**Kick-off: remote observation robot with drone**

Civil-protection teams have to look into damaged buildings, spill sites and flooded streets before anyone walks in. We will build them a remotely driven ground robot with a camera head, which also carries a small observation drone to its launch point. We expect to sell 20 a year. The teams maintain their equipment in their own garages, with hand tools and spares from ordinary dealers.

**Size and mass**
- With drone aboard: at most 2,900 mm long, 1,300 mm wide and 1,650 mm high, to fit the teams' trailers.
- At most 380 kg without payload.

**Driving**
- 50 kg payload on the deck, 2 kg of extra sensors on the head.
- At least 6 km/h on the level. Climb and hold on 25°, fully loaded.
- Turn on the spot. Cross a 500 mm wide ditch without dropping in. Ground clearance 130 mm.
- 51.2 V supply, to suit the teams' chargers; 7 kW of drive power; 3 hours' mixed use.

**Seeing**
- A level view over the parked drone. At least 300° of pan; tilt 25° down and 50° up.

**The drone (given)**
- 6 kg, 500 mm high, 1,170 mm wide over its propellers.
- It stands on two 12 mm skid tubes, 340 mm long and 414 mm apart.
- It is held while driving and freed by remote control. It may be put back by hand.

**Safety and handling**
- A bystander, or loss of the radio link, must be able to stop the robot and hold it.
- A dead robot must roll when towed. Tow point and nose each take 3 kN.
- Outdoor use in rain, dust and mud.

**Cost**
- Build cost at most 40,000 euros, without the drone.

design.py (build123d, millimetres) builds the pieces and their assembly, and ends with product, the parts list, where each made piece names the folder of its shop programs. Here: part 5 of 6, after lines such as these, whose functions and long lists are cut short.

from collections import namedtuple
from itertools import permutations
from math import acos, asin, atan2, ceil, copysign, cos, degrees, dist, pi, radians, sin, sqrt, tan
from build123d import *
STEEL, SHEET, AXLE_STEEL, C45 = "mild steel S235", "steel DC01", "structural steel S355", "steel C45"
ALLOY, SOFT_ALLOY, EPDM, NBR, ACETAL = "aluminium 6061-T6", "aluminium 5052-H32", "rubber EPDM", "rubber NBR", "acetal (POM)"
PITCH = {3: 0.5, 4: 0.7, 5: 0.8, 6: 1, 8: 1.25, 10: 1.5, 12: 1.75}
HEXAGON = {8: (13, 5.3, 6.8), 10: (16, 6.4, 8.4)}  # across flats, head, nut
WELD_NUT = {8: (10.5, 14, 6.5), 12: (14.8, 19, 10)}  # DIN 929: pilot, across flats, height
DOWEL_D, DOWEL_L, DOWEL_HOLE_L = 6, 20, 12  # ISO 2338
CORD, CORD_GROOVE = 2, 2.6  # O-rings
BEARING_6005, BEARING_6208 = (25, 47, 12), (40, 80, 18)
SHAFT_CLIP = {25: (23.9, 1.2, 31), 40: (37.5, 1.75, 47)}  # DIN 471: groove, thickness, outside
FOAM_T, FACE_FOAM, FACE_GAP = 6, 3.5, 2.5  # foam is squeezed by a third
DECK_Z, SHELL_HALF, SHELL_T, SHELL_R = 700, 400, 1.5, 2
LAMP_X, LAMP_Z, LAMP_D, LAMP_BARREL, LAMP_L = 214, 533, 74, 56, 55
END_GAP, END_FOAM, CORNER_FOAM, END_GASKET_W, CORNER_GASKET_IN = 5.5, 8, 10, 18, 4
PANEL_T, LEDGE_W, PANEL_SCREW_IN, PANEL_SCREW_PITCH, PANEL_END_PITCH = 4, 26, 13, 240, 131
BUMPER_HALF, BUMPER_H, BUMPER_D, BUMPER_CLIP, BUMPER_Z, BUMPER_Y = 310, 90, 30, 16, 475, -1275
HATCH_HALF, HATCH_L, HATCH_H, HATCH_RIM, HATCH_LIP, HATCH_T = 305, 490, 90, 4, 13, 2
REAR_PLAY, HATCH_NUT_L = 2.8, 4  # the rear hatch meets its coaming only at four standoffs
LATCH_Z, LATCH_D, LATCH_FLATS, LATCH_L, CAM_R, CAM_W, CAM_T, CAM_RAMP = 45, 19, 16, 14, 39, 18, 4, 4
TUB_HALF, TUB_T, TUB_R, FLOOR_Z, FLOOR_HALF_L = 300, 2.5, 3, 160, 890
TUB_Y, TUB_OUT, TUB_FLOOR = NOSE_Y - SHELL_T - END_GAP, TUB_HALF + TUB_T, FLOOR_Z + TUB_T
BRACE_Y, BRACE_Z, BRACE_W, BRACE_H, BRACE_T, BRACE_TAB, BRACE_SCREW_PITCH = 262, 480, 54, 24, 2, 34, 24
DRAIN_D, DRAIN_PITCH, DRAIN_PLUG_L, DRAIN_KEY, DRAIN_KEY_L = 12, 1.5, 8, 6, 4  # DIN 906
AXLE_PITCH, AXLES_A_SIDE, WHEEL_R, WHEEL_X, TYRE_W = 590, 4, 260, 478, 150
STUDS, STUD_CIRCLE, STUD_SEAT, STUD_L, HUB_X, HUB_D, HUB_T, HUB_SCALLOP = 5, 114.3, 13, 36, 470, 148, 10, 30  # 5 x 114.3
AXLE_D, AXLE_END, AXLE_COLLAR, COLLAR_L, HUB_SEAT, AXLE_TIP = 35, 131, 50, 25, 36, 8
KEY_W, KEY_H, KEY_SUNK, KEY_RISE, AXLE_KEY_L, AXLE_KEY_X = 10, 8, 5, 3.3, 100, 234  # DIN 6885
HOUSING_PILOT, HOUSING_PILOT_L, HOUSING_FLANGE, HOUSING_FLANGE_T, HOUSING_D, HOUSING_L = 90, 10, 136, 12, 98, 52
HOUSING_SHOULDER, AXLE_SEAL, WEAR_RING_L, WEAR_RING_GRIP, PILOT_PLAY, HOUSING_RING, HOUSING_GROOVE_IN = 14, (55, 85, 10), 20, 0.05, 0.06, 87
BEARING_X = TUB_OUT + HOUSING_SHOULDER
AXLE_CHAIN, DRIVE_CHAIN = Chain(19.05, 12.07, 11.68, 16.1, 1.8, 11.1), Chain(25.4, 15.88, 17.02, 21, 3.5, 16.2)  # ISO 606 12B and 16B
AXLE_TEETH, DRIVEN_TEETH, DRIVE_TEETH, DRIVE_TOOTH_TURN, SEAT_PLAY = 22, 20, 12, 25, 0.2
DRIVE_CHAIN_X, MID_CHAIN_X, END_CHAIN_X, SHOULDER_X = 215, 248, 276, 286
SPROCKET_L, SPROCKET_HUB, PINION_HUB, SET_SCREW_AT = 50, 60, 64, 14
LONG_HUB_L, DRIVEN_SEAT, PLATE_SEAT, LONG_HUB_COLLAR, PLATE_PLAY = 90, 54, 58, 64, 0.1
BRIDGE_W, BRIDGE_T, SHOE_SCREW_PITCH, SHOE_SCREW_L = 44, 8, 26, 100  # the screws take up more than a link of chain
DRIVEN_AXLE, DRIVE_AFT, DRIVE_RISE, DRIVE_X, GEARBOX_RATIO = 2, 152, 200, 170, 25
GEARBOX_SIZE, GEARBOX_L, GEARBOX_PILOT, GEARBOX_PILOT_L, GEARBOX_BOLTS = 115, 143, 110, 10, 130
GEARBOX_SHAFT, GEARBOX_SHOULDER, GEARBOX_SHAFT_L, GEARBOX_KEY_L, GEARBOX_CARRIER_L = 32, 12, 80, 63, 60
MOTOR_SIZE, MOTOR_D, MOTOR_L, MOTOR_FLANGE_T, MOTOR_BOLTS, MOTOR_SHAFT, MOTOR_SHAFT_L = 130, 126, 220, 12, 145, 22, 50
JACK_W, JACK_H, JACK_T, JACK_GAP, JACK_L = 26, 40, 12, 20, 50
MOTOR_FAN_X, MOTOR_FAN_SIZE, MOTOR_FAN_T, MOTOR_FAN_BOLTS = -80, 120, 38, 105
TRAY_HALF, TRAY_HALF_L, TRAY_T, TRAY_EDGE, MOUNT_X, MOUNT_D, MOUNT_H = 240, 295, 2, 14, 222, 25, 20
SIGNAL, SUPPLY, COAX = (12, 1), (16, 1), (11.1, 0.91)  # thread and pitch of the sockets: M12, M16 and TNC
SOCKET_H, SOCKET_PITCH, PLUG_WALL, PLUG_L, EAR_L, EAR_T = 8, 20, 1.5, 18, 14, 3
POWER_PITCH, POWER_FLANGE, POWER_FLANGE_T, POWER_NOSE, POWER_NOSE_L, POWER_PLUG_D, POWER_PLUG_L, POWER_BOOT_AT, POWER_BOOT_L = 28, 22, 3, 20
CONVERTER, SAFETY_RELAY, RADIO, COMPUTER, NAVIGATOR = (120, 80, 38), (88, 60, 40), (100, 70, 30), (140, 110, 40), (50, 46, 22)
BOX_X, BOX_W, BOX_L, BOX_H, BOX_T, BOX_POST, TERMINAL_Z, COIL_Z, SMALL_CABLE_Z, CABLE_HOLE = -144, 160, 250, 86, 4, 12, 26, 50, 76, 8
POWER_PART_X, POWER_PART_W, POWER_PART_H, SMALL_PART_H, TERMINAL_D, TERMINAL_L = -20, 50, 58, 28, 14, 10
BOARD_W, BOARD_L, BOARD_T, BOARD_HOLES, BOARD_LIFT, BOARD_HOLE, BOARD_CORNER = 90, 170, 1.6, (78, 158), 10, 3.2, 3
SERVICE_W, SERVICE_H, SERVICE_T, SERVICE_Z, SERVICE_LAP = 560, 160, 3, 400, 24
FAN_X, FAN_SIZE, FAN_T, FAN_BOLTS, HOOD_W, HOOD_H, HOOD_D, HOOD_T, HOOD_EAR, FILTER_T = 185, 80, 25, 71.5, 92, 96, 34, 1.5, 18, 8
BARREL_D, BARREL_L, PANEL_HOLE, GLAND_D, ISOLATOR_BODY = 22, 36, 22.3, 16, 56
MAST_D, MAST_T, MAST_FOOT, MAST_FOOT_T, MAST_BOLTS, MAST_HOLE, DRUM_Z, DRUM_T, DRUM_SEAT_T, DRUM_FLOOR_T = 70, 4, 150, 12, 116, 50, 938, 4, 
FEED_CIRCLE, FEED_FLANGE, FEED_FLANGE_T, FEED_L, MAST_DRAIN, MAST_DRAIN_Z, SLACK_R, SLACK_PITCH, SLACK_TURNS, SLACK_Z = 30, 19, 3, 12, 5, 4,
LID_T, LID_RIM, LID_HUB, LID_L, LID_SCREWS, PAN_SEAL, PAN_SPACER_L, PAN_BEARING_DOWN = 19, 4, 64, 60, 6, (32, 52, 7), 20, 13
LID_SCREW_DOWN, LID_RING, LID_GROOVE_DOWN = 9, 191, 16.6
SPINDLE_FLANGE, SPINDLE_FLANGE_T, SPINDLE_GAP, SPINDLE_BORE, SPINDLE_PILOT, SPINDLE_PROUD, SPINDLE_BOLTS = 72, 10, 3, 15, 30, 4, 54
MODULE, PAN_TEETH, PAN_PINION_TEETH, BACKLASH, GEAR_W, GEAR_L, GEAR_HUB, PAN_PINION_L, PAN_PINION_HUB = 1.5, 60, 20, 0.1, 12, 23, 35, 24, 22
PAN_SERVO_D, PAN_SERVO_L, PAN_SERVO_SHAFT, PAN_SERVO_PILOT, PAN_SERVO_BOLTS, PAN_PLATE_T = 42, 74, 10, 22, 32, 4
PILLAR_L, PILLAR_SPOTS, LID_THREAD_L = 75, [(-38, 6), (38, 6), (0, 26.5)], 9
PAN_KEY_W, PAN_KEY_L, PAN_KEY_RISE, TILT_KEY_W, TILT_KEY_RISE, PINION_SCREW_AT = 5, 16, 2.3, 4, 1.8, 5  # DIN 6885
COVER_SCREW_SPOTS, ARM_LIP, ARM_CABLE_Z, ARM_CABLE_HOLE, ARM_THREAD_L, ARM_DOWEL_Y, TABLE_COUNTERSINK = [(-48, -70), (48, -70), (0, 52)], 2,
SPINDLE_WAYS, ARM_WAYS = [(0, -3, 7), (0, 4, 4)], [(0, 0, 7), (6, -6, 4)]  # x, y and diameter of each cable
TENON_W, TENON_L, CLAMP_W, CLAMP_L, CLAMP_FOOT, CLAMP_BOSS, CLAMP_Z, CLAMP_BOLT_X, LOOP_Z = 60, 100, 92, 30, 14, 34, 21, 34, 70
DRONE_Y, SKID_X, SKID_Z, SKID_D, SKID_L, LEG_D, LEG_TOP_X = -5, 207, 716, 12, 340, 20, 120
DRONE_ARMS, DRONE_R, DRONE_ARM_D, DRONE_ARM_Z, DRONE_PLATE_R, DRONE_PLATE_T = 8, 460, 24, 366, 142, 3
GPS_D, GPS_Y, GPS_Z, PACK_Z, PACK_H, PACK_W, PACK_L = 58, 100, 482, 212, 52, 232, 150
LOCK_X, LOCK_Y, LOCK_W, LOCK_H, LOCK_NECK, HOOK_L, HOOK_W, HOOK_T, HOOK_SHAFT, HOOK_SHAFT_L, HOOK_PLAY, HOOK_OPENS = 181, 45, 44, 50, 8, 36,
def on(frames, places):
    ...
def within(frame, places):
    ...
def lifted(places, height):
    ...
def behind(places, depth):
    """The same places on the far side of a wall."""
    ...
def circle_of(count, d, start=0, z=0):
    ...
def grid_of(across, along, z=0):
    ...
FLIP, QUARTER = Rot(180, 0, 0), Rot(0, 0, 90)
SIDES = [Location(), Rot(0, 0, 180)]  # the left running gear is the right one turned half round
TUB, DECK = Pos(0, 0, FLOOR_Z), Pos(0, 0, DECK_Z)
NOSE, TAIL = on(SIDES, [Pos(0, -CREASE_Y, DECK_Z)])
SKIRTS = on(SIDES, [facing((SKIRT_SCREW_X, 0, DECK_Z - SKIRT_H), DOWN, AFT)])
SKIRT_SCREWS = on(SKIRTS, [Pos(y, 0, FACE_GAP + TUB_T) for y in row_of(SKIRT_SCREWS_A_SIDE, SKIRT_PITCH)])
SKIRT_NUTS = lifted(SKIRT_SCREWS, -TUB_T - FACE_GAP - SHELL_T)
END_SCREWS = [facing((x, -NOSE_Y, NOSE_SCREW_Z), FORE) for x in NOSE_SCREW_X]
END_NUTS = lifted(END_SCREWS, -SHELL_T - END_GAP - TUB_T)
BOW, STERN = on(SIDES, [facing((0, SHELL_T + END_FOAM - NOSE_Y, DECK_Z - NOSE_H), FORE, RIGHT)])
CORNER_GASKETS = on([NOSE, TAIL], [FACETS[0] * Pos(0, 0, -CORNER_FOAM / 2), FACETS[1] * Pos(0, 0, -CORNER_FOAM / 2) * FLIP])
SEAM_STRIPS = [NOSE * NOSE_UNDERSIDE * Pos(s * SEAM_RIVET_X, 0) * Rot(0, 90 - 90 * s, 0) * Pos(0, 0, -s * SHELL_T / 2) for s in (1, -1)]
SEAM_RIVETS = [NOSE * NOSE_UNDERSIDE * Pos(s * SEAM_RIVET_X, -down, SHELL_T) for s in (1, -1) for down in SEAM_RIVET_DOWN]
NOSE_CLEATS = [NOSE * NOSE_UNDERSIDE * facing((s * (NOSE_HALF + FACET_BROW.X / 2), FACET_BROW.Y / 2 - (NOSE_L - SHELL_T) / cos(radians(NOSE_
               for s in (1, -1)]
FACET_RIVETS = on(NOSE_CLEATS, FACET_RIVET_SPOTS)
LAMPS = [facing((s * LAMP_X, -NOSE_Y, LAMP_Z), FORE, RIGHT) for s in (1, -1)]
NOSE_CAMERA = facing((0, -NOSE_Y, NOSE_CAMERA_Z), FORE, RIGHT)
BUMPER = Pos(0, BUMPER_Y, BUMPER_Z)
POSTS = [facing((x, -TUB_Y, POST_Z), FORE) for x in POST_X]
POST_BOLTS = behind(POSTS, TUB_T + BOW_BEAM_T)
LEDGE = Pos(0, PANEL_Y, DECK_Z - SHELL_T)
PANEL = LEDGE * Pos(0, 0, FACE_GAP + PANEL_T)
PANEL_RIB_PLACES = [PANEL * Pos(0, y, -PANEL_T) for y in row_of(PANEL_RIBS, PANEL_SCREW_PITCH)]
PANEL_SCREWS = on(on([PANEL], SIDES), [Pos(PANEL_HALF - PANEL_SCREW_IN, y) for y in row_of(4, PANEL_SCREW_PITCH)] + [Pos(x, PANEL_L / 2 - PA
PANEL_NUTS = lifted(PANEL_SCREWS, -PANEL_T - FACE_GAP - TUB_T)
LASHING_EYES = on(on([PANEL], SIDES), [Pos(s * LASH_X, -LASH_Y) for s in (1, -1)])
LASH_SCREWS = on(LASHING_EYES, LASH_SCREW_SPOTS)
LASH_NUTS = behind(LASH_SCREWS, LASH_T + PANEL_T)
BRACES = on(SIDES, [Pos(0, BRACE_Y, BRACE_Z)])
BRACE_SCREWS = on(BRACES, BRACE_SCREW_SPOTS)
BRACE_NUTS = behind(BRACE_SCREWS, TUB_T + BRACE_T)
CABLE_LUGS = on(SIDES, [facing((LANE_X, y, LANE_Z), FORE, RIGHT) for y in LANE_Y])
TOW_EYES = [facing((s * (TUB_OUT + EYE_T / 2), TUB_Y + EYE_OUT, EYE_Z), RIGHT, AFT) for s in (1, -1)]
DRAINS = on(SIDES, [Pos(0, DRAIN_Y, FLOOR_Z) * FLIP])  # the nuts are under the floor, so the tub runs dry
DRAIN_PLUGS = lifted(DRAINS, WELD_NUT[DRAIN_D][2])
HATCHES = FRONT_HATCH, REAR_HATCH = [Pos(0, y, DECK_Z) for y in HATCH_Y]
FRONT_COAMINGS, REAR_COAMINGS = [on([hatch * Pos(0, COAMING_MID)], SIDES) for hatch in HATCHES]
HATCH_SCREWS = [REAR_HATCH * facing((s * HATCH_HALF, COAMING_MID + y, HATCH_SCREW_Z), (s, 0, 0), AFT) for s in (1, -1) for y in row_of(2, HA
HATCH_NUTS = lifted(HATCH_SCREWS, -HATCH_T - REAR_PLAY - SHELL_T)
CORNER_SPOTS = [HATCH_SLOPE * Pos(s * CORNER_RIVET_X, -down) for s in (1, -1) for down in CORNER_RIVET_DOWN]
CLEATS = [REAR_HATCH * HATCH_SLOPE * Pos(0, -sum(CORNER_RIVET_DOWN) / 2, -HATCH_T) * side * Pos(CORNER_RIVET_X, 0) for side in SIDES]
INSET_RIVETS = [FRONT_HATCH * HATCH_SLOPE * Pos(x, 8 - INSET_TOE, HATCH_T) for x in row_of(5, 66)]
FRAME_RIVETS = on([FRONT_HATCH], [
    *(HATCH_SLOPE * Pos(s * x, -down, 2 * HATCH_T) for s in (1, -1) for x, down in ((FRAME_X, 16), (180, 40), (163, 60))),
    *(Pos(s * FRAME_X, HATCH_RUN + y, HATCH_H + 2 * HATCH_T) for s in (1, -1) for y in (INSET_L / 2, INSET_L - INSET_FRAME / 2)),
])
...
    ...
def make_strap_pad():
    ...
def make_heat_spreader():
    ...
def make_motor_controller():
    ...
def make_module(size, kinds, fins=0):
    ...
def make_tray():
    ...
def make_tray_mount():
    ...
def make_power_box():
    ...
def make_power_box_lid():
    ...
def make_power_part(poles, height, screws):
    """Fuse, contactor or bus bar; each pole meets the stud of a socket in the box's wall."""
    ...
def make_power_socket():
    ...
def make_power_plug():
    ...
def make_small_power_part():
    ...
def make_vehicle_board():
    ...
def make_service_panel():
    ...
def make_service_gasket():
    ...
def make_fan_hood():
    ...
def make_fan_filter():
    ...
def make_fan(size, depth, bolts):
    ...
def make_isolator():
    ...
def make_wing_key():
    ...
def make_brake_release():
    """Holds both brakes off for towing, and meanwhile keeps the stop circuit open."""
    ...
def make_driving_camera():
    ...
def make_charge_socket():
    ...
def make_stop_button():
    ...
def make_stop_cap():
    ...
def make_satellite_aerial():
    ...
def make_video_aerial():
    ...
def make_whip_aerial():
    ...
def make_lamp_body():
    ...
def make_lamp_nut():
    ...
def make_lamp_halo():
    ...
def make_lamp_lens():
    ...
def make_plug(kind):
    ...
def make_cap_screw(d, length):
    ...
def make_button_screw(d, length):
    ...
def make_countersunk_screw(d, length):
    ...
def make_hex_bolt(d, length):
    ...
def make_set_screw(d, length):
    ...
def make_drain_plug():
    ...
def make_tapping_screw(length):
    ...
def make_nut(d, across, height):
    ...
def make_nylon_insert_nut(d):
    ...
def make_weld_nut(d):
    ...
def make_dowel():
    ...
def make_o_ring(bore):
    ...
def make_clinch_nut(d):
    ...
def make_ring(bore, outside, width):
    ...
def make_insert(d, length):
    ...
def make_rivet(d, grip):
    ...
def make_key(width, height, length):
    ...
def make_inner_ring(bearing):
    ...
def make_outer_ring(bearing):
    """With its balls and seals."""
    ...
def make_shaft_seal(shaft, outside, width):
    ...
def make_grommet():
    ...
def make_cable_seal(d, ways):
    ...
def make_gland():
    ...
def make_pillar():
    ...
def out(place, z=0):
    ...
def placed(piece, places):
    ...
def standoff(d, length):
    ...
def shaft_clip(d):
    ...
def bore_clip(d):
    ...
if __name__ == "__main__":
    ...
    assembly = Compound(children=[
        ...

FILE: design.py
        *placed(make_doubler(), lifted(AXLES, TUB_HALF)),  # Doubler
        Pos(0, 0, TUB_FLOOR) * make_battery_pan(),  # Battery pan-1
        *placed(make_cable_lug(), CABLE_LUGS),  # Cable lug
        *placed(make_grommet(), CABLE_LUGS),  # Grommet
        *placed(make_tow_eye(), TOW_EYES),  # Tow eye
        *placed(make_weld_nut(DRAIN_D), DRAINS),  # Drain nut
        *placed(make_drain_plug(), DRAIN_PLUGS),  # Drain plug
        *placed(standoff(6, SHELL_T + FACE_GAP), SKIRT_NUTS),  # Skirt nut
        *placed(standoff(4, TUB_T + END_GAP), END_NUTS),  # End nut
        *placed(standoff(5, TUB_T + FACE_GAP), SERVICE_NUTS),  # Service nut
        *placed(make_clinch_nut(6), RAIL_NUTS),  # Rail nut
        *placed(make_weld_nut(8), CRADLE_NUTS),  # Cradle nut
        *placed(make_brace(), BRACES),  # Brace
        *placed(make_clinch_nut(6), BRACE_NUTS + behind(MOUNTS, BRACE_T)),  # Brace nut
        *placed(make_button_screw(6, 10), BRACE_SCREWS),  # Brace screw
        BUMPER * make_bumper(),  # Bumper-1
        BUMPER * Pos(0, BUMPER_D) * make_bumper_back(),  # Bumper back-1
        *placed(make_bumper_post(), POSTS),  # Bumper post
        *placed(make_hex_bolt(10, 20), POST_BOLTS),  # Bumper bolt
        DECK * make_deck(),  # Deck-1
        NOSE * make_nose(),  # Nose-1
        NOSE * make_right_nose_corner(),  # Right nose corner-1
        NOSE * make_left_nose_corner(),  # Left nose corner-1
        *placed(make_seam_strip(), SEAM_STRIPS),  # Seam strip
        *placed(make_nose_cleat(), NOSE_CLEATS),  # Nose cleat
        *placed(make_rivet(3, 2 * SHELL_T), SEAM_RIVETS + FACET_RIVETS),  # Nose rivet
        TAIL * make_tail(),  # Tail-1
        *placed(make_front_coaming(), FRONT_COAMINGS),  # Front coaming
        *placed(make_rear_coaming(), REAR_COAMINGS),  # Rear coaming
        KEEPER * make_keeper(),  # Keeper-1
        LEDGE * make_ledge(),  # Ledge-1
        LEDGE * make_panel_gasket(),  # Panel gasket-1
        PANEL * make_deck_panel(),  # Deck panel-1
        *placed(make_panel_rib(), PANEL_RIB_PLACES),  # Panel rib
        *placed(make_lashing_eye(), LASHING_EYES),  # Lashing eye
        *placed(make_clinch_nut(6), LASH_NUTS),  # Lashing nut
        *placed(make_button_screw(6, 12), LASH_SCREWS),  # Lashing screw
        *placed(make_skirt_gasket(), SKIRTS),  # Skirt gasket
        BOW * make_nose_gasket(),  # Nose gasket-1
        STERN * make_tail_gasket(),  # Tail gasket-1
        *placed(make_corner_gasket(), CORNER_GASKETS),  # Corner gasket
        *placed(make_button_screw(6, 8), SKIRT_SCREWS),  # Skirt screw
        *placed(make_button_screw(4, 10), END_SCREWS),  # End screw
        *placed(standoff(5, TUB_T + FACE_GAP), PANEL_NUTS),  # Panel nut
        *placed(make_button_screw(5, 10), PANEL_SCREWS),  # Panel screw
        FRONT_HATCH * make_front_hatch(),  # Front hatch-1
        FRONT_HATCH * make_hatch_inset(),  # Hatch inset-1
        FRONT_HATCH * make_inset_frame(),  # Inset frame-1
        FRONT_HATCH * make_front_gasket(),  # Front gasket-1
        *placed(make_rivet(3, 4), INSET_RIVETS),  # Inset rivet
        *placed(make_rivet(3, 6), FRAME_RIVETS),  # Frame rivet
        *placed(make_hinge_base(), HINGES),  # Hinge base
        HINGES[0] * make_right_hinge_leaf(),  # Right hinge leaf-1
        HINGES[1] * make_left_hinge_leaf(),  # Left hinge leaf-1
        *placed(make_rivet(4, 4), HINGE_RIVETS + on([REAR_HATCH], CORNER_SPOTS)),  # Short rivet
        *placed(make_rivet(4, 4.5), on([FRONT_HATCH], CORNER_SPOTS)),  # Rivet
        LATCH * make_latch_body(),  # Latch body-1
        LATCH * make_latch_knob(),  # Latch knob-1
        LATCH * make_latch_cam(),  # Latch cam-1
        *placed(make_nut(LATCH_D, 24, 4), behind([LATCH], HATCH_T)),  # Latch nut
        REAR_HATCH * make_rear_hatch(),  # Rear hatch-1
        REAR_HATCH * make_rear_gasket(),  # Rear gasket-1
        *placed(make_hatch_cleat(), CLEATS),  # Hatch cleat
        *placed(standoff(6, HATCH_NUT_L), HATCH_NUTS),  # Hatch nut
        *placed(make_button_screw(6, 10), HATCH_SCREWS),  # Hatch screw
        *placed(make_grip(), GRIPS),  # Grip
        *placed(make_handle_leg(), HANDLE_LEGS),  # Handle leg
        *placed(make_handle_foot(), FEET),  # Handle foot
        *placed(make_rivet(4, 5), FOOT_RIVETS),  # Foot rivet
        *placed(make_tyre(), TYRES),  # Tyre
        *placed(make_rim(), lifted(AXLES, WHEEL_X)),  # Rim
        *placed(make_wheel_stud(), WHEEL_STUDS),  # Wheel stud
        *placed(make_wheel_nut(), WHEEL_NUTS),  # Wheel nut
        *placed(make_axle(), lifted(AXLES, AXLE_END)),  # Axle
        *placed(make_hub(), lifted(AXLES, HUB_X)),  # Hub
        *placed(make_ring(AXLE_COLLAR, AXLE_SEAL[0], WEAR_RING_L), lifted(AXLES, BEARING_X + BEARING_6208[2] + COLLAR_L - WEAR_RING_L)),  # Wear ring
        *placed(make_key(KEY_W, KEY_H, AXLE_KEY_L), AXLE_KEYS),  # Axle key
        *placed(make_bearing_housing(), lifted(AXLES, TUB_OUT)),  # Bearing housing
        *placed(make_o_ring(HOUSING_RING), lifted(AXLES, TUB_OUT - HOUSING_GROOVE_IN + CORD_GROOVE / 2)),  # Housing ring
        *placed(make_cap_screw(8, 25), HOUSING_SCREWS),  # Housing screw
        *placed(make_inner_ring(BEARING_6208), lifted(AXLES, BEARING_X)),  # Axle bearing inner ring
        *placed(make_outer_ring(BEARING_6208), lifted(AXLES, BEARING_X)),  # Axle bearing outer ring
        *placed(shaft_clip(40), lifted(AXLES, BEARING_X - SHAFT_CLIP[40][1])),  # Axle circlip
        *placed(bore_clip(80), lifted(AXLES, BEARING_X + BEARING_6208[2])),  # Housing circlip
        *placed(make_shaft_seal(*AXLE_SEAL), lifted(AXLES, TUB_OUT + HOUSING_L - AXLE_SEAL[2] - 1)),  # Axle seal
        *placed(make_flange_unit(), UNITS),  # Flange unit
        *placed(make_unit_insert(), UNITS),  # Unit insert
        *placed(make_set_screw(6, 6), INSERT_SCREWS),  # Insert screw
        *placed(make_cap_screw(12, 30), UNIT_SCREWS),  # Unit screw
        *placed(make_weld_nut(12), UNIT_NUTS),  # Unit nut
        *placed(make_axle_sprocket(), AXLE_SPROCKETS),  # Axle sprocket
        *placed(make_sprocket_hub(), SPROCKET_HUBS),  # Sprocket hub
        *placed(make_plate_wheel(AXLE_CHAIN, AXLE_TEETH, PLATE_SEAT), PLATE_WHEELS),  # Axle plate wheel
        *placed(make_plate_wheel(DRIVE_CHAIN, DRIVEN_TEETH, DRIVEN_SEAT), lifted(DRIVEN_AXLES, DRIVE_CHAIN_X)),  # Driven sprocket
        *placed(make_set_screw(8, 10), SPROCKET_SCREWS),  # Sprocket screw
        *placed(make_tensioner_shoe(), SHOES),  # Tensioner shoe
        *placed(make_hex_bolt(8, SHOE_SCREW_L), SHOE_SCREWS),  # Tensioner screw
        *placed(make_nut(8, HEXAGON[8][0], HEXAGON[8][2]), SHOE_NUTS),  # Tensioner nut
        *placed(make_nylon_insert_nut(8), SHOE_TIP_NUTS),  # Shoe nut
        *placed(make_axle_chain(), CHAINS),  # Axle chain
        *placed(make_drive_chain(), lifted(DRIVEN_AXLES, DRIVE_CHAIN_X)),  # Drive chain
        *placed(make_chain_guard(), GUARDS),  # Chain guard
        *placed(make_drive_guard(), GUARDS),  # Drive guard
        *placed(make_button_screw(6, 10), GUARD_SCREWS),  # Guard screw
        *placed(make_chain_hood(), CHAIN_HOODS),  # Chain hood
        *placed(make_clinch_nut(4), CHAIN_HOOD_NUTS),  # Chain hood nut
        *placed(make_button_screw(4, 8), CHAIN_HOOD_SCREWS),  # Chain hood screw
        *placed(make_hex_bolt(8, JACK_L), JACK_SCREWS),  # Jack screw
        *placed(make_nut(8, HEXAGON[8][0], HEXAGON[8][2]), JACK_NUTS),  # Jack nut
        *placed(make_cradle(), CRADLES),  # Cradle
        *placed(make_weld_nut(8), JACK_WELD_NUTS),  # Jack weld nut
        *placed(make_fan(MOTOR_FAN_SIZE, MOTOR_FAN_T, MOTOR_FAN_BOLTS), MOTOR_FANS),  # Motor fan
        *placed(make_button_screw(4, 16), MOTOR_FAN_SCREWS),  # Motor fan screw
        *placed(make_drive_plate(), GEARBOXES),  # Drive plate
        *placed(make_ring(8.4, 16, 1.6), CRADLE_WASHERS),  # Cradle washer
        *placed(make_cap_screw(8, 16), lifted(CRADLE_WASHERS, 1.6)),  # Cradle screw
        *placed(make_gearbox_case(), GEARBOXES),  # Gearbox case
        *placed(make_gearbox_output(), GEARBOXES),  # Gearbox output
        *placed(make_gearbox_input(), GEARBOXES),  # Gearbox input
        *placed(make_cap_screw(8, 20), GEARBOX_SCREWS),  # Gearbox screw
        *placed(make_key(KEY_W, KEY_H, GEARBOX_KEY_L), on(GEARBOXES, [GEARBOX_KEY])),  # Gearbox key
        *placed(make_drive_sprocket(), DRIVE_SPROCKETS),  # Drive sprocket
        *placed(make_set_screw(8, 8), DRIVE_SPROCKET_SCREWS),  # Drive sprocket screw
        *placed(make_motor_stator(), MOTORS),  # Motor stator
        *placed(make_motor_rotor(), MOTORS),  # Motor rotor
        *placed(make_motor_brake(), BRAKES),  # Motor brake
        *placed(make_motor_encoder(), ENCODERS),  # Motor encoder
        *placed(make_cap_screw(8, 25), MOTOR_SCREWS),  # Motor screw
        BATTERY * make_battery(),  # Battery-1
        BATTERY * make_battery_mat(),  # Battery mat-1
        *placed(make_battery_strap(), STRAPS),  # Battery strap
        *placed(make_strap_pad(), lifted(STRAPS, STRAP_RISE)),  # Strap pad
        *placed(make_cap_screw(6, 12), STRAP_SCREWS),  # Strap screw
        *placed(make_heat_spreader(), SPREADERS),  # Heat spreader
        *placed(make_cap_screw(6, 16), SPREADER_SCREWS),  # Spreader screw
        *placed(make_motor_controller(), CONTROLLERS),  # Motor controller
        *placed(make_cap_screw(4, 12), CONTROLLER_SCREWS),  # Controller screw
        *placed(make_clinch_nut(4), CONTROLLER_NUTS),  # Controller nut
        *placed(make_tray_mount(), MOUNTS),  # Tray mount
        TRAY * make_tray(),  # Tray-1
        *placed(make_cap_screw(6, 10), TRAY_SCREWS),  # Tray screw
        *placed(make_clinch_nut(4), TRAY_NUTS),  # Tray nut
        CONVERTER_24 * make_module(CONVERTER, CONVERTER_KINDS, 3),  # Converter 24 V-1
        CONVERTER_12 * make_module(CONVERTER, CONVERTER_KINDS, 3),  # Converter 12 V-1
        RELAY_PLACE * make_module(SAFETY_RELAY, RELAY_KINDS),  # Safety relay-1
        RADIO_PLACE * make_module(RADIO, RADIO_KINDS, 2),  # Radio modem-1
        COMPUTER_PLACE * make_module(COMPUTER, COMPUTER_KINDS, 5),  # Video computer-1
        NAVIGATOR_PLACE * make_module(NAVIGATOR, NAVIGATOR_KINDS),  # Navigation unit-1
        *placed(make_cap_screw(4, 8), MODULE_SCREWS),  # Module screw
        POWER_BOX * make_power_box(),  # Power box-1
        POWER_BOX * Pos(0, 0, BOX_H) * make_power_box_lid(),  # Power box lid-1
        *placed(make_tapping_screw(13), BOX_LID_SCREWS),  # Lid screw
        *placed(make_power_socket(), POWER_SOCKETS),  # Power socket
        *placed(make_power_plug(), POWER_PLUGS),  # Power plug
        FUSE * make_power_part(2, POWER_PART_H - 6, POWER_PART_SCREW_SPOTS),  # Main fuse-1
        CONTACTOR * make_power_part(3, POWER_PART_H, WIDE_PART_SCREW_SPOTS),  # Contactor-1
        MINUS_BAR * make_power_part(3, POWER_PART_H - 6, WIDE_PART_SCREW_SPOTS),  # Minus bar-1
        SMALL_FUSES * make_small_power_part(),  # Fuse block-1
        PRECHARGE * make_small_power_part(),  # Precharge unit-1
        *placed(make_cap_screw(4, 12), POWER_SCREWS),  # Power part screw
        BOARD * make_vehicle_board(),  # Vehicle board-1
        *placed(standoff(3, BOARD_LIFT + TRAY_T), STANDOFFS),  # Standoff
        *placed(make_cap_screw(3, 8), BOARD_SCREWS),  # Board screw
        *placed(make_plug(SIGNAL), PLUGS),  # Plug
        *placed(make_plug(SUPPLY), SUPPLY_PLUGS),  # Supply plug
        *placed(make_plug(COAX), COAX_PLUGS),  # Coax plug
        SERVICE * make_service_panel(),  # Service panel-1
        SERVICE * Pos(0, 0, -SERVICE_T) * make_service_gasket(),  # Service gasket-1
        *placed(make_button_screw(5, 12), SERVICE_SCREWS),  # Service screw
        *placed(make_fan(FAN_SIZE, FAN_T, FAN_BOLTS), FANS),  # Fan
        *placed(make_button_screw(4, 16), FAN_SCREWS),  # Fan screw
        *placed(make_fan_filter(), HOODS),  # Fan filter
        *placed(make_fan_hood(), HOODS),  # Fan hood
        *placed(make_clinch_nut(4), HOOD_NUTS),  # Hood nut
        *placed(make_button_screw(4, 8), HOOD_SCREWS),  # Hood screw
        ISOLATOR * make_isolator(),  # Isolator-1
        ISOLATOR * make_wing_key(),  # Isolator key-1
        RELEASE * make_brake_release(),  # Brake release-1
        RELEASE * make_wing_key(),  # Release key-1
        *placed(make_driving_camera(), [REAR_CAMERA, NOSE_CAMERA]),  # Driving camera
        CHARGE_SOCKET * make_charge_socket(),  # Charge socket-1
        *placed(make_stop_button(), STOP_BUTTONS + NOSE_STOPS),  # Stop button
        *placed(make_stop_cap(), STOP_BUTTONS + NOSE_STOPS),  # Stop cap
        AERIALS[0] * make_satellite_aerial(),  # Satellite aerial-1
        AERIALS[1] * make_video_aerial(),  # Video aerial-1
        *placed(make_nut(BARREL_D, 27, 5), PANEL_LOCKNUTS),  # Barrel nut
        WHIP * make_whip_aerial(),  # Whip aerial-1
        *placed(make_gland(), GLANDS),  # Gland
        *placed(make_nut(GLAND_D, 20, 4), GLAND_NUTS),  # Gland nut
        *placed(make_lamp_body(), LAMPS),  # Lamp
        *placed(make_lamp_halo(), LAMPS),  # Lamp halo
        *placed(make_lamp_lens(), LAMPS),  # Lamp lens
        *placed(make_lamp_nut(), behind(LAMPS, SHELL_T)),  # Lamp nut
        BEAM * make_mast_beam(),  # Mast beam-1
        *placed(make_feed_through(), FEEDS),  # Feed-through
        MAST * make_mast_foot(),  # Mast foot-1
        MAST * Pos(0, 0, MAST_FOOT_T) * make_mast(),  # Mast-1
        *placed(make_cap_screw(8, 16), MAST_SCREWS),  # Mast screw
        DRUM * make_drum_floor(),  # Drum floor-1
        DRUM * make_drum(),  # Drum-1
        LID * make_drum_lid(),  # Drum lid-1
        LID * Pos(0, 0, CORD_GROOVE / 2 - LID_GROOVE_DOWN) * make_o_ring(LID_RING),  # Lid ring-1
        *placed(make_button_screw(4, 10), DRUM_SCREWS),  # Drum screw
        *placed(make_inner_ring(BEARING_6005), PAN_BEARINGS + TILT_BEARINGS),  # Head bearing inner ring
        *placed(make_outer_ring(BEARING_6005), PAN_BEARINGS + TILT_BEARINGS),  # Head bearing outer ring
        PAN_BEARINGS[0] * Pos(0, 0, -PAN_SPACER_L) * make_bearing_spacer(),  # Bearing spacer-1
        LID * Pos(0, 0, -PAN_BEARING_DOWN) * bore_clip(47),  # Lid circlip-1
        LID * Pos(0, 0, -PAN_SEAL[2] - 1) * make_shaft_seal(*PAN_SEAL),  # Pan seal-1
        TABLE * make_spindle(),  # Spindle-1

        TABLE * Pos(0, 0, SPINDLE_STEPS[-1][1]) * make_cable_seal(SPINDLE_BORE, SPINDLE_WAYS),  # Spindle grommet-1
        ARMS[1] * Pos(0, ARM_CABLE_Z) * Rot(0, 180, 0) * make_cable_seal(ARM_CABLE_HOLE, [(-x, y, d) for x, y, d in ARM_WAYS]),  # Arm grommet-1
        PAN_KEY * make_key(PAN_KEY_W, PAN_KEY_W, PAN_KEY_L),  # Pan key-1
        PAN_GEAR * make_pan_gear(),  # Pan gear-1
        *placed(shaft_clip(25), [PAN_GEAR * FLIP] + lifted(TILT_BEARINGS, BEARING_6005[2])),  # Head circlip
        PAN_PINION * make_pan_pinion(),  # Pan pinion-1
        PAN_PINION * Pos(PAN_SERVO_SHAFT / 2 + 5, 0, PINION_SCREW_AT) * KEY_ON_SHAFT * make_set_screw(4, 6),  # Pinion screw-1
        PAN_SERVO * make_pan_plate(),  # Pan plate-1
        PAN_SERVO * make_pan_servo(),  # Pan servo-1
        PAN_PINION * make_pan_servo_shaft(),  # Pan servo shaft-1
        *placed(make_cap_screw(3, 10), PAN_SERVO_SCREWS),  # Pan servo screw
        *placed(make_pillar(), PILLARS),  # Pillar
        *placed(make_cap_screw(5, 12), PILLAR_SCREWS),  # Pillar screw
        TABLE * make_turntable(),  # Turntable-1
        *placed(make_countersunk_screw(6, 20), TABLE_SCREWS),  # Turntable screw
        *placed(make_dowel(), PAN_STOPS + TILT_STOPS),  # Stop pin
        *placed(make_dowel(), ARM_DOWELS),  # Arm dowel
        *placed(make_cap_screw(6, 20), ARM_SCREWS),  # Arm screw
        ARMS[0] * make_left_arm(),  # Left arm-1
        ARMS[1] * make_right_arm(),  # Right arm-1
        COVERS[0] * make_left_cover(),  # Left cover-1
        COVERS[1] * make_right_cover(),  # Right cover-1
        *placed(make_cap_screw(4, 12), COVER_SCREWS),  # Cover screw
        *placed(make_trunnion(), TRUNNIONS),  # Trunnion
        *placed(make_countersunk_screw(4, 10), TRUNNION_SCREWS),  # Trunnion screw
        COVERS[1] * make_servo_ring(),  # Servo ring-1
        TILT_SERVO * make_tilt_servo(),  # Tilt servo-1
        TILT_SERVO * make_tilt_servo_shaft(),  # Tilt servo shaft-1
        *placed(make_cap_screw(5, 25), TILT_SERVO_SCREWS),  # Tilt servo screw
        POD * make_pod(),  # Pod-1
        POD_ENDS[0] * make_pod_bezel(),  # Pod bezel-1
        POD_ENDS[1] * make_pod_back(),  # Pod back-1
        *placed(make_tapping_screw(13), POD_SCREWS),  # Pod screw
        THERMAL * make_thermal_camera(),  # Thermal camera-1
        *placed(make_sight_clamp(), CLAMPS),  # Sight clamp
        *placed(make_cap_screw(5, 20), CLAMP_FOOT_SCREWS),  # Clamp foot screw
        *placed(make_insert(6, 10), CLAMP_INSERTS),  # Clamp insert
        *placed(make_insert(6, 10), SENSOR_INSERTS),  # Sensor insert
        *placed(make_cap_screw(6, 40), lifted(CLAMP_INSERTS, CLAMP_L)),  # Clamp screw
        SIGHT * make_sight_housing(),  # Sight housing-1
        SIGHT_FACE * make_sight_face(),  # Sight face-1
        *placed(make_tapping_screw(13), SIGHT_SCREWS),  # Sight screw
        OPTIC_PLACES[0] * make_zoom_camera(),  # Zoom camera-1
        OPTIC_PLACES[1] * make_wide_camera(),  # Wide camera-1
        OPTIC_PLACES[2] * make_rangefinder(),  # Rangefinder-1
        *placed(make_button_screw(4, 10), OPTIC_SCREWS),  # Camera screw
        DRONE * make_drone_frame(),  # Drone frame-1
        *placed(make_drone_tee(), on(on([DRONE], SIDES), [Pos(SKID_X, 0)])),  # Drone tee
        *placed(make_drone_skid(), on([DRONE], grid_of(2 * SKID_X, 0))),  # Drone skid
        DRONE * Pos(0, 0, DRONE_TOP) * make_drone_canopy(),  # Drone canopy-1
        *placed(make_drone_arm_lock(), on(on([DRONE], DRONE_ARM_TURNS), [Pos(DRONE_PLATE_R - 22, 0, DRONE_TOP)])),  # Drone arm lock
        *placed(make_drone_motor_mount(), DRONE_MOUNTS[:3] + DRONE_MOUNTS[5:]),  # Drone motor mount
        *placed(make_drone_motor_mount(), DRONE_MOUNTS[3:5]),  # Drone tail motor mount
        *placed(make_drone_motor_base(), DRONE_MOTORS),  # Drone motor base
        *placed(make_drone_motor_bell(), DRONE_MOTORS),  # Drone motor bell
        *placed(make_left_propeller(), PROPELLERS[::2]),  # Left propeller
        *placed(make_right_propeller(), PROPELLERS[1::2]),  # Right propeller
        DRONE * Pos(0, 0, PACK_Z) * make_drone_battery(),  # Drone battery-1
        DRONE * Pos(16, -PACK_L / 2 - 24, PACK_Z + PACK_H) * make_drone_camera(),  # Drone camera-1
        DRONE * Pos(-16, -PACK_L / 2 - 30, PACK_Z + PACK_H) * make_drone_aerial(),  # Drone aerial-1
        *placed(make_skid_cradle(), SKID_CRADLES),  # Skid cradle
        *placed(make_button_screw(4, 12), SKID_CRADLE_SCREWS),  # Skid cradle screw
        *placed(make_clinch_nut(4), SKID_CRADLE_NUTS),  # Skid cradle nut
        *placed(make_skid_lock(), SKID_LOCKS),  # Skid lock
        *placed(make_skid_hook(), SKID_LOCKS),  # Skid hook
        RADIO_CONTROL * make_radio_control(),  # Radio control-1
        RADIO_CONTROL * Pos(0, 0, 44) * make_radio_control_face(),  # Radio control face-1
    ])

    def some(name, indices):
        return [f"{name}-{k + 1}" for k in indices]

    def each(name, count=1):
        return some(name, range(count))

    def ones(*names):
        return [f"{name}-1" for name in names]

    def run(k, count):
        return range(k * count, (k + 1) * count)

    def toward(places, way):
        return [k for k, place in enumerate(places) if place.position.dot(Vector(way)) > 0]

    def axis_of(place, sign=1):
        return [round(sign * v, 4) + 0 for v in Plane(place).z_dir]

    def spot(place, z=0):
        return [round(v, 2) for v in out(place, z)]

    # Pieces
    def made(material, finish, *names, **more):
        return {name: {"folder": name.lower().replace(" ", "_"), "material": material, "finish": finish, **more} for name in names}

    def standard(size, *names, **more):
        return {name: {"bought": size, **more} for name in names}

    def bought(name, unit, grams, finish, material=STEEL, **more):
        return {name: {"bought": unit, "grams": grams, "finish": finish, "material": material, **more}}

    def threads(places, d, length, pitch=None, male=False):
        return [{"male": male, "d": d, "pitch": pitch or PITCH[d], "from": spot(place), "to": spot(place, length)} for place in places]

    def socket_threads(places, kind=SIGNAL):
        return threads(places, kind[0], SOCKET_H, kind[1], True)

    def module(name, unit, grams, size, kinds):
        return bought(name, unit, grams, ANODISED, ALLOY, threads=[socket_threads([place], kind)[0] for place, kind in zip(socket_spots(size, len(kinds)), kinds)])

    def fitting(name, unit, grams, finish, kind=SIGNAL):
        return bought(name, unit, grams, finish, "PA6", threads=threads(HERE, BARREL_D, -BARREL_L, 1.5, True) + (socket_threads(behind(HERE, BARREL_L), kind) if kind else []))

    def plug(name, unit, grams, finish, material, kind):
        return bought(name, unit, grams, finish, material, threads=threads(HERE, kind[0], SOCKET_H, kind[1]))

    def weld_nut(name, d, grams, finish, pitch=None):
        return bought(name, f"weld nut DIN 929 M{d}" + (f" x {pitch}" if pitch else ""), grams, finish, threads=threads([Pos(0, 0, -1)], d, WELD_NUT[d][2] + 1, pitch))

    def set_screw_thread(d, bore, hub, z):
        return threads([Pos(hub / 2, 0, z) * KEY_ON_SHAFT], d, (bore - hub) / 2)

    def circlip(name, size, grams):
        return bought(name, f"circlip {size}", grams, "blackened steel", "spring steel", flexible=True)

    def camera(name, unit, grams, optic_name):
        return bought(name, unit, grams, ANODISED, ALLOY, threads=threads(OPTIC_SCREW_SPOTS, 4, 9) + socket_threads(OPTIC_SOCKET_SPOTS[optic_name]))

    HERE = [Location()]
    TAN, BLACK, GREY, ZINC, PLASTIC, RUBBER = "#c6ab63 paint", "black paint", "#c3c6c4 paint", "zinc steel", "black plastic", "black rubber"
    ANODISED = "#1d1e20 anodised aluminium"
    WHEEL, HINGE, LOCK = "wheel 5.00-10 chevron tyre on a 4.00 x 10 steel rim, 5 x 114.3", "friction torque hinge 6 N m, stop at 100 degrees", "key-locking quarter-turn latch with detent, wing knob and hook cam"
    GEARBOX = f"planetary gearbox 115, {GEARBOX_RATIO}:1, two stages, 330 N m rated, 530 N m peak, 9 kN peak radial load"
    MOTOR = "brushless motor 48 V 3.5 kW 3000 rpm, 11 N m rated, 16 N m peak, with 24 V 8 N m spring-applied brake, release lever and 1024-line encoder"
    PAN_DRIVE = "geared servo 24 V 20 W 30 rpm, 2.2 N m rated, 5.5 N m peak, with brake, multi-turn absolute encoder and CAN driver"
    TILT_DRIVE = "geared servo 24 V 30 W 7 rpm, 10 N m rated, 20 N m peak, IP65, with brake, absolute encoder and CAN driver"
    SKID_LOCK = "rotary lock actuator 24 V 6 W with hook, self-locking worm, 0.5 N m rated, 1.2 N m peak, 400 N holding, end switches and CAN driver, IP67"
    BRAKE_RELEASE = "quarter-turn remote brake release with detent, for two Bowden cables, with two contacts 24 V 2 A that open when it is turned"
    OCTOCOPTER, HANDSET = "octocopter 920 mm with eight 22 V 400 W brushless motors, flight controller, camera and battery", "radio control handset with its own battery"
    LAMP, SWITCH, STOP = "LED driving lamp 24 V 15 W with halo ring, IP67", "battery isolator switch 60 V 250 A", "emergency stop button, two contacts 24 V 2 A, IP67"
    pieces = {
        **made(STEEL, TAN, "Tub floor", "Right tub side", "Left tub side", "Rail", "Cross tube", "Doubler", "Battery pan", "Cable lug", "Tow eye", "Ledge", "Keeper", "Bow beam", "Jack block"),
        **made(STEEL, TAN, "Tensioner bridge", threads=threads(BRIDGE_THREAD_SPOTS, 8, -BRIDGE_T)),
        **made(SHEET, TAN, "Deck", "Nose", "Right nose corner", "Left nose corner", "Seam strip", "Nose cleat", "Tail", "Front coaming", "Rear coaming"),
        **made(STEEL, BLACK, "Bumper", "Bumper back", "Bumper post", "Cradle", "Drive plate"),
        **made(STEEL, ZINC, "Brace", "Battery strap", "Lashing eye"),
        **made(SOFT_ALLOY, TAN, "Front hatch", "Hatch inset", "Inset frame", "Rear hatch", "Service panel", "Fan hood", "Mast beam", "Deck panel", "Panel rib"),
        **made(SOFT_ALLOY, "aluminium", "Hatch cleat", "Chain guard", "Drive guard", "Heat spreader", "Tray", "Pan plate"),
        **made(ALLOY, BLACK, "Grip", "Handle leg", "Handle foot"),
        **made(AXLE_STEEL, BLACK, "Axle", "Hub"), **made(AXLE_STEEL, "blackened steel", "Sprocket hub"),
        **made(ALLOY, ANODISED, "Bearing housing"),
        **made(C45, "nickel", "Spindle", "Trunnion"),  # their flanges and the pan seal's track stand in the weather
        **made(ALLOY, "aluminium", "Bearing spacer", "Servo ring"),
        **made(ALLOY, GREY, "Mast foot", "Mast", "Drum floor", "Drum", "Drum lid", "Turntable", "Left arm", "Right arm", "Pod", "Sight face"),
        **made(ALLOY, "#b9a468 anodised aluminium", "Sight clamp"),
        **made("PA12", GREY, "Left cover", "Right cover", "Pod bezel", "Pod back", "Sight housing"),
        **made("PA12", PLASTIC, "Power box", "Skid cradle", "Chain hood"),
        **made(ACETAL, "white plastic", "Tensioner shoe"),
        **made("PC", "clear", "Power box lid"),
        **made(EPDM, RUBBER, "Battery mat", "Strap pad"),
        # The gaskets are closed-cell EPDM and the filter open-cell polyurethane
        **made("foam", "black foam", "Skirt gasket", "Nose gasket", "Tail gasket", "Panel gasket", "Front gasket", "Rear gasket", "Corner gasket", "Service gasket", "Fan filter"),
        **made("FR4", "green", "Vehicle board"),
        **standard("CLINCH M4", "Hood nut", "Controller nut", "Tray nut", "Skid cradle nut", "Chain hood nut"), **standard("CLINCH M6", "Rail nut", "Brace nut", "Lashing nut"),
        **standard("STANDOFF M4x8", "End nut"), **standard("STANDOFF M5x5", "Panel nut", "Service nut"), **standard("STANDOFF M6x4", "Skirt nut", "Hatch nut"),
        **standard("ISO7380 M4x8", "Hood screw", "Chain hood screw"), **standard("ISO7380 M4x10", "End screw", "Drum screw", "Camera screw"),
        **standard("ISO7380 M4x12", "Skid cradle screw"), **standard("ISO7380 M4x16", "Fan screw", "Motor fan screw"),
        **standard("ISO7380 M5x10", "Panel screw", finish=TAN), **standard("ISO7380 M5x12", "Service screw"),
        **standard("ISO7380 M6x10", "Brace screw", "Hatch screw", "Guard screw"), **standard("ISO7380 M6x8", "Skirt screw"), **standard("ISO7380 M6x12", "Lashing screw"),
        **standard("ISO4762 M3x8", "Board screw"), **standard("ISO4762 M3x10", "Pan servo screw"),
        **standard("ISO4762 M4x8", "Module screw"), **standard("ISO4762 M4x12", "Controller screw", "Power part screw", "Cover screw"),
        **standard("ISO4762 M5x12", "Pillar screw"), **standard("ISO4762 M5x20", "Clamp foot screw"), **standard("ISO4762 M5x25", "Tilt servo screw"),
        **standard("ISO4762 M6x10", "Tray screw"), **standard("ISO4762 M6x12", "Strap screw"), **standard("ISO4762 M6x16", "Spreader screw"),
        **standard("ISO4762 M6x20", "Arm screw"), **standard("ISO4762 M6x40", "Clamp screw"),
        **standard("ISO4762 M8x16", "Cradle screw", "Mast screw"), **standard("ISO4762 M8x20", "Gearbox screw"), **standard("ISO4762 M8x25", "Housing screw", "Motor screw"),
        **standard("ISO4762 M12x30", "Unit screw"), **standard("ISO7089 M8", "Cradle washer"), **standard(f"ISO2338 {DOWEL_D}x{DOWEL_L}", "Stop pin", "Arm dowel"),
        **standard(f"ISO4017 M8x{JACK_L}", "Jack screw"), **standard(f"ISO4017 M8x{SHOE_SCREW_L}", "Tensioner screw"), **standard("ISO4032 M8", "Jack nut", "Tensioner nut"), **standard("ISO7040 M8", "Shoe nut"),
        **standard(f"ORING {LID_RING}x{CORD}", "Lid ring"), **standard(f"ORING {HOUSING_RING}x{CORD}", "Housing ring"),
        **standard("ISO4017 M10x20", "Bumper bolt"),
        **standard("ISO4026 M8x10", "Sprocket screw"), **standard("ISO4026 M8x8", "Drive sprocket screw"), **standard("ISO4026 M6x6", "Insert screw"), **standard("ISO4026 M4x6", "Pinion screw"),
        **standard("ISO10642 M4x10", "Trunnion screw"), **standard("ISO10642 M6x20", "Turntable screw"), **standard("TAPPING 2.9x13", "Lid screw", "Pod screw", "Sight screw"),
        **standard("RIVET 3x4", "Inset rivet", finish=TAN), **standard("RIVET 3x6", "Frame rivet", finish=TAN), **standard("RIVET 4x4", "Short rivet", finish=TAN),
        **standard("RIVET 3x3", "Nose rivet", finish=TAN), **standard("RIVET 4x4.5", "Rivet", finish=TAN), **standard("RIVET 4x5", "Foot rivet"),
        **standard("STANDOFF M3x12", "Standoff"), **standard("INSERT M6x10", "Clamp insert", "Sensor insert"), **standard("GLAND M16", "Gland", finish=PLASTIC),
        **standard("BEARING 6005", "Head bearing inner ring", "Head bearing outer ring"),
        **bought("Axle bearing inner ring", "ball bearing 6208-2RS", 110, "steel", "bearing steel 100Cr6"),
        **bought("Axle bearing outer ring", "ball bearing 6208-2RS", 260, "steel", "bearing steel 100Cr6"),
        **bought("Flange unit", "flange bearing unit UCF207", 1250, "dark green paint", "cast iron"),
        **bought("Unit insert", "flange bearing unit UCF207", 200, "steel", "bearing steel 100Cr6", threads=threads(INSERT_SCREW_SPOTS, 6, -6)),
        **circlip("Axle circlip", "DIN 471 40 x 1.75", 6), **circlip("Housing circlip", "DIN 472 80 x 2.5", 22),
        **circlip("Lid circlip", "DIN 472 47 x 1.75", 6), **circlip("Head circlip", "DIN 471 25 x 1.2", 2),
        **bought("Wear ring", "hardened and ground stainless seal sleeve 50 x 55 x 20", 64, "stainless steel", "stainless steel 420"),
        **bought("Axle seal", "double-lip shaft seal 55 x 85 x 10", 42, RUBBER, NBR), **bought("Pan seal", "double-lip shaft seal 32 x 52 x 7", 12, RUBBER, NBR),
        **bought("Axle key", "parallel key DIN 6885 10 x 8 x 100", 62, "steel", C45), **bought("Gearbox key", "parallel key DIN 6885 10 x 8 x 63", 38, "steel", C45),
        **bought("Pan key", "parallel key DIN 6885 5 x 5 x 16", 3, "steel", C45),
        **bought("Axle chain", "roller chain ISO 606 12B-1, 84 links, self-lubricating", 1840, "blackened steel", C45),
        **bought("Drive chain", "roller chain ISO 606 16B-1, 36 links, self-lubricating", 2470, "blackened steel", C45),
        **bought("Axle sprocket", f"sprocket 12B-1, {AXLE_TEETH} hardened teeth, finished bore 35 with keyway", 1650, "blackened steel", C45,
                 threads=set_screw_thread(8, AXLE_D + 2 * KEY_RISE, SPROCKET_HUB, SET_SCREW_AT)),
        **bought("Drive sprocket", f"sprocket 16B-1, {DRIVE_TEETH} hardened teeth, finished bore 32 with keyway", 1720, "blackened steel", C45,
                 threads=set_screw_thread(8, GEARBOX_SHAFT + 2 * KEY_RISE, PINION_HUB, SET_SCREW_AT)),
        **bought("Axle plate wheel", f"weld-on plate wheel 12B-1, {AXLE_TEETH} teeth, bore {PLATE_SEAT}", 940, "blackened steel", AXLE_STEEL),
        **bought("Driven sprocket", f"weld-on plate wheel 16B-1, {DRIVEN_TEETH} teeth, bore {DRIVEN_SEAT}", 2200, "blackened steel", AXLE_STEEL),
        **bought("Pan gear", f"spur gear module {MODULE}, {PAN_TEETH} teeth, finished bore 25 with keyway", 585, "blackened steel", C45),
        **bought("Pan pinion", f"spur gear module {MODULE}, {PAN_PINION_TEETH} teeth, finished bore 10", 90, "blackened steel", C45,
                 threads=set_screw_thread(4, PAN_SERVO_SHAFT, PAN_PINION_HUB, PINION_SCREW_AT)),
        **bought("Tyre", WHEEL, 4600, RUBBER, "rubber NR"), **bought("Rim", WHEEL, 2300, BLACK),
        **bought("Wheel stud", "knurled wheel stud M12 x 1.5", 40, ZINC, threads=threads([Pos(0, 0, -HUB_T)], 12, HUB_T - STUD_L, 1.5, True)),
        **bought("Wheel nut", "conical wheel nut M12 x 1.5", 24, ZINC, threads=threads([Pos(0, 0, -3)], 12, 17, 1.5)),
        **bought("Drain plug", f"taper screw plug DIN 906 M{DRAIN_D} x {DRAIN_PITCH}", 5, ZINC, threads=threads(HERE, DRAIN_D, -DRAIN_PLUG_L, DRAIN_PITCH, True)),
        **weld_nut("Drain nut", DRAIN_D, 14, TAN, DRAIN_PITCH), **weld_nut("Unit nut", 12, 14, TAN), **weld_nut("Cradle nut", 8, 5, TAN), **weld_nut("Jack weld nut", 8, 5, BLACK),
        **bought("Grommet", "open grommet 42 x 50", 9, RUBBER, EPDM),
        **bought("Spindle grommet", "slit two-hole grommet 15 x 10", 2, RUBBER, EPDM), **bought("Arm grommet", "slit two-hole grommet 24 x 10", 6, RUBBER, EPDM),
        **bought("Hinge base", HINGE, 45, TAN, "zinc"), **bought("Right hinge leaf", HINGE, 75, TAN, "zinc"), **bought("Left hinge leaf", HINGE, 75, TAN, "zinc"),
        **bought("Latch body", LOCK, 35, BLACK, "zinc", threads=threads(HERE, LATCH_D, 2 - LATCH_L, 1, True)), **bought("Latch knob", LOCK, 45, BLACK, "zinc"),
        **bought("Latch cam", LOCK, 22, ZINC), **bought("Latch nut", "latch nut M19 x 1", 7, ZINC, threads=threads(HERE, LATCH_D, 4, 1)),
        **bought("Gearbox case", GEARBOX, 5800, BLACK, threads=threads(circle_of(4, GEARBOX_BOLTS, 45), 8, -17) + threads(circle_of(4, MOTOR_BOLTS, 45, -GEARBOX_L), 8, 17)),
        **bought("Gearbox output", GEARBOX, 2200, "steel"), **bought("Gearbox input", GEARBOX, 800, "steel"),
        **bought("Motor stator", MOTOR, 7500, BLACK, ALLOY), **bought("Motor rotor", MOTOR, 3000, "steel"),
        **bought("Motor brake", MOTOR, 1300, ZINC, threads=socket_threads([BRAKE_SOCKET])), **bought("Motor encoder", MOTOR, 150, PLASTIC, "PA6", threads=socket_threads([ENCODER_SOCKET])),
        **bought("Battery", "LiFePO4 battery 51.2 V 80 Ah with protection board for 200 A (300 A for 10 s), thermistors, CAN and a fused charge port", 40000, "dark blue paint", threads=socket_threads(within(BATTERY, [BATTERY_SOCKET]))),
        **bought("Motor controller", "brushless motor controller 48 V 85 A rated, 125 A peak, CAN, IP65 with covered terminals", 1700, "aluminium", ALLOY, threads=socket_threads(CONTROLLER_SOCKETS)),
        **module("Converter 24 V", "DC-DC converter 48 V to 24 V 10 A", 550, CONVERTER, CONVERTER_KINDS), **module("Converter 12 V", "DC-DC converter 48 V to 12 V 10 A", 550, CONVERTER, CONVERTER_KINDS),
        **module("Safety relay", "two-channel safety relay 24 V 8 A with watchdog input", 220, SAFETY_RELAY, RELAY_KINDS), **module("Radio modem", "data and video radio modem 12 V 15 W", 300, RADIO, RADIO_KINDS),
        **module("Video computer", "fanless video computer 12 V 30 W", 800, COMPUTER, COMPUTER_KINDS), **module("Navigation unit", "inertial and satellite navigation unit 12 V 2 W", 80, NAVIGATOR, NAVIGATOR_KINDS),
        **bought("Main fuse", "fuse 80 V 200 A in its covered holder", 180, PLASTIC, "PA6"), **bought("Contactor", "contactor 60 V 250 A, coil 24 V 4 W", 430, PLASTIC, "PA6"),
        **bought("Minus bar", "covered bus bar 250 A", 220, PLASTIC, "PA6"), **bought("Fuse block", "fuse block 58 V with two 10 A blade fuses", 50, PLASTIC, "PA6"),
        **bought("Precharge unit", "precharge resistor 47 ohm 50 W with 24 V relay and the contactor's delay timer", 70, "aluminium", ALLOY),
        **bought("Tray mount", "rubber mount 25 x 20, M6 stud and thread", 24, RUBBER, "rubber NR", threads=threads(HERE, 6, -10, male=True) + threads([Pos(0, 0, MOUNT_H)], 6, -9)),
        **plug("Plug", "field-wireable keyed cable plug M12, 30 V 8 A, IP67", 10, PLASTIC, "PA6", SIGNAL), **plug("Supply plug", "keyed power cable plug M16, 60 V 12 A, IP67", 16, PLASTIC, "PA6", SUPPLY),
        **plug("Coax plug", "coaxial cable plug TNC, 50 ohm", 12, "nickel", "brass C360", COAX),
        **bought("Power socket", "touch-proof single-pole panel socket 60 V 200 A with stud, coded", 45, "orange plastic", "PA6",
                 threads=threads(HERE, GLAND_D, -POWER_SOCKET_L, 1.5, True) + threads([Pos(0, 0, POWER_FLANGE_T)], POWER_NOSE, POWER_NOSE_L, 1.5, True)),
        **bought("Power plug", "touch-proof single-pole angled cable plug 60 V 200 A for 35 mm2, coded, with coupling ring", 55, "orange plastic", "PA6",
                 threads=threads([Pos(0, 0, POWER_FLANGE_T)], POWER_NOSE, POWER_NOSE_L, 1.5)),
        **bought("Feed-through", "bulkhead feed-through M12 to M12, 30 V 8 A, IP67", 22, "nickel", "brass C360", threads=threads(HERE, GLAND_D, -FEED_L, 1.5, True) + socket_threads(FEED_SOCKET_SPOTS)),
        **bought("Motor fan", "fan 120 x 38, 24 V 9 W, IP55, with M4 inserts", 260, PLASTIC, "PBT-GF30", threads=threads(circle_of(4, MOTOR_FAN_BOLTS * sqrt(2), 45), 4, MOTOR_FAN_T)),
        **fitting("Brake release", BRAKE_RELEASE, 90, PLASTIC, None), **bought("Release key", BRAKE_RELEASE, 12, PLASTIC, "PA6"),
        **bought("Skid lock", SKID_LOCK, 210, ANODISED, ALLOY, threads=threads([Pos(0, 0, -PANEL_T)], BARREL_D, PANEL_T + LOCK_NECK, 1.5, True) + socket_threads([LOCK_SOCKET])),
        **bought("Skid hook", SKID_LOCK, 53, "blackened steel", "stainless steel 304"),
        **bought("Fan", "fan 80 x 25, 24 V 3 W, IP55, with M4 inserts", 90, PLASTIC, "PBT-GF30", threads=threads(circle_of(4, FAN_BOLTS * sqrt(2), 45), 4, FAN_T)),
        **bought("Isolator", SWITCH, 260, PLASTIC, "PA6", threads=threads([Pos(0, 0, -SERVICE_T)], BARREL_D, SERVICE_T + 14, 1.5, True)), **bought("Isolator key", SWITCH, 12, "red plastic", "PA6"),
        **fitting("Driving camera", "driving camera 12 V 2 W, 120 x 90 degrees, IP67", 70, PLASTIC), **fitting("Charge socket", "charging socket 60 V 12 A with cap, IP67", 60, PLASTIC, SUPPLY),
        **fitting("Stop button", STOP, 50, "yellow plastic"), **bought("Stop cap", STOP, 12, "red plastic", "PA6"),
        **fitting("Satellite aerial", "satellite aerial, bulkhead mount", 70, PLASTIC, COAX), **fitting("Video aerial", "video aerial 2.4 GHz, bulkhead mount", 80, PLASTIC, COAX),
        **bought("Barrel nut", "lock nut M22 x 1.5", 8, PLASTIC, "PA6", threads=threads(HERE, BARREL_D, 5, 1.5)),
        **bought("Gland nut", "lock nut M16 x 1.5", 2, PLASTIC, "PA6", threads=threads(HERE, GLAND_D, 4, 1.5)),
        **bought("Whip aerial", "whip aerial 433 MHz on a magnet base", 320, BLACK),
        **bought("Lamp", LAMP, 230, ANODISED, ALLOY, threads=threads(HERE, LAMP_BARREL, 6 - LAMP_L, 1.5, True) + socket_threads(behind(HERE, LAMP_L))),
        **bought("Lamp halo", LAMP, 5, "white plastic", "PC"), **bought("Lamp lens", LAMP, 20, "#39424f glass", "glass"),
        **bought("Lamp nut", "slotted ring nut M56 x 1.5", 18, "aluminium", ALLOY, threads=threads(HERE, LAMP_BARREL, 6, 1.5)),
        **bought("Pan servo", PAN_DRIVE, 450, BLACK, threads=threads(circle_of(4, PAN_SERVO_BOLTS, 45), 3, -8) + socket_threads([PAN_SERVO_SOCKET])), **bought("Pan servo shaft", PAN_DRIVE, 45, "steel"),
        **bought("Tilt servo", TILT_DRIVE, 1050, BLACK, threads=socket_threads([TILT_SERVO_SOCKET])), **bought("Tilt servo shaft", TILT_DRIVE, 70, "steel"),
        **bought("Pillar", "hexagon pillar M5 x 75, male and female", 31, ZINC, threads=threads(HERE, 5, -7, male=True) + threads([Pos(0, 0, PILLAR_L)], 5, -10)),
        **camera("Thermal camera", "thermal camera 12 V 4 W, 640 x 512, IP67", 620, "thermal"), **camera("Zoom camera", "zoom camera 12 V 6 W, 30 x, IP67", 520, "zoom"),
        **camera("Wide camera", "wide-angle camera 12 V 3 W, IP67", 220, "wide"), **camera("Rangefinder", "eye-safe rangefinder 12 V 3 W, IP67", 180, "range"),
        **bought("Drone frame", OCTOCOPTER, 1500, PLASTIC, "PA6-GF30"), **bought("Drone tee", OCTOCOPTER, 25, "aluminium", ALLOY), **bought("Drone skid", OCTOCOPTER, 25, PLASTIC, "PA6-GF30"),
        **bought("Drone canopy", OCTOCOPTER, 260, PLASTIC, "ABS"), **bought("Drone arm lock", OCTOCOPTER, 5, "red plastic", "PA6"),
        **bought("Drone motor mount", OCTOCOPTER, 55, PLASTIC, "PA6"), **bought("Drone tail motor mount", OCTOCOPTER, 55, "orange plastic", "PA6"),
        **bought("Drone motor base", OCTOCOPTER, 85, ANODISED, ALLOY), **bought("Drone motor bell", OCTOCOPTER, 50, ANODISED, ALLOY),
        **bought("Left propeller", OCTOCOPTER, 16, PLASTIC, "PA6-GF30"), **bought("Right propeller", OCTOCOPTER, 16, PLASTIC, "PA6-GF30"),
        **bought("Drone battery", OCTOCOPTER, 2000, PLASTIC, "ABS"), **bought("Drone camera", OCTOCOPTER, 70, "red plastic", "ABS"), **bought("Drone aerial", OCTOCOPTER, 15, "white plastic", "ABS"),
        **bought("Radio control", HANDSET, 620, PLASTIC, "ABS"), **bought("Radio control face", HANDSET, 160, "#b8babd plastic", "ABS"),
    }

    # Bodies
    HANDS = ("right", "left")
    AXLE_NAMES = [f"{hand} axle {n}" for hand, numbers in zip(HANDS, ((1, 2, 3, 4), (4, 3, 2, 1))) for n in numbers]
    HOOK_NAMES = [f"{hand} hook" for hand in HANDS]
    ROTOR_NAMES = [f"rotor {k + 1}" for k in range(DRONE_ARMS)]
    PROPELLER_NAMES = [f"{('Left', 'Right')[k % 2]} propeller-{k // 2 + 1}" for k in range(DRONE_ARMS)]

    def sprockets_of(k):
        """On this axle: the sprocket or hub that sits on the shaft, and the plate wheels on that from the wall inward."""
        if k in END_AXLES:
            return f"Axle sprocket-{END_AXLES.index(k) + 1}", []
        side, place = divmod(k, AXLES_A_SIDE)
        return f"Sprocket hub-{MIDDLE_AXLES.index(k) + 1}", some("Axle plate wheel", run(MIDDLE_AXLES.index(k), 2)) + some("Driven sprocket", [side] * (place == DRIVEN_AXLE))

    def axle_body(k):
        return [*(f"{name}-{k + 1}" for name in ("Axle", "Hub", "Wear ring", "Tyre", "Rim", "Axle key", "Axle bearing inner ring", "Axle circlip", "Unit insert", "Sprocket screw")),
                *some("Wheel stud", run(k, STUDS)), *some("Wheel nut", run(k, STUDS)), sprockets_of(k)[0], *sprockets_of(k)[1], *some("Insert screw", run(k, 2))]

    def plugs_at(places):
        """The plugs on these sockets, each with its socket."""
        return {f"{name}-{k + 1}": place for name, row in (("Plug", PLUGS), ("Supply plug", SUPPLY_PLUGS), ("Coax plug", COAX_PLUGS)) for k, place in enumerate(row)
                if any(place is other for other in places)}

    drone_parts = [*ones("Drone frame", "Drone canopy", "Drone battery", "Drone camera", "Drone aerial"), *each("Drone tee", 2), *each("Drone skid", 2), *each("Drone arm lock", DRONE_ARMS),
                   *each("Drone motor mount", DRONE_ARMS - 2), *each("Drone tail motor mount", 2), *each("Drone motor base", DRONE_ARMS)]
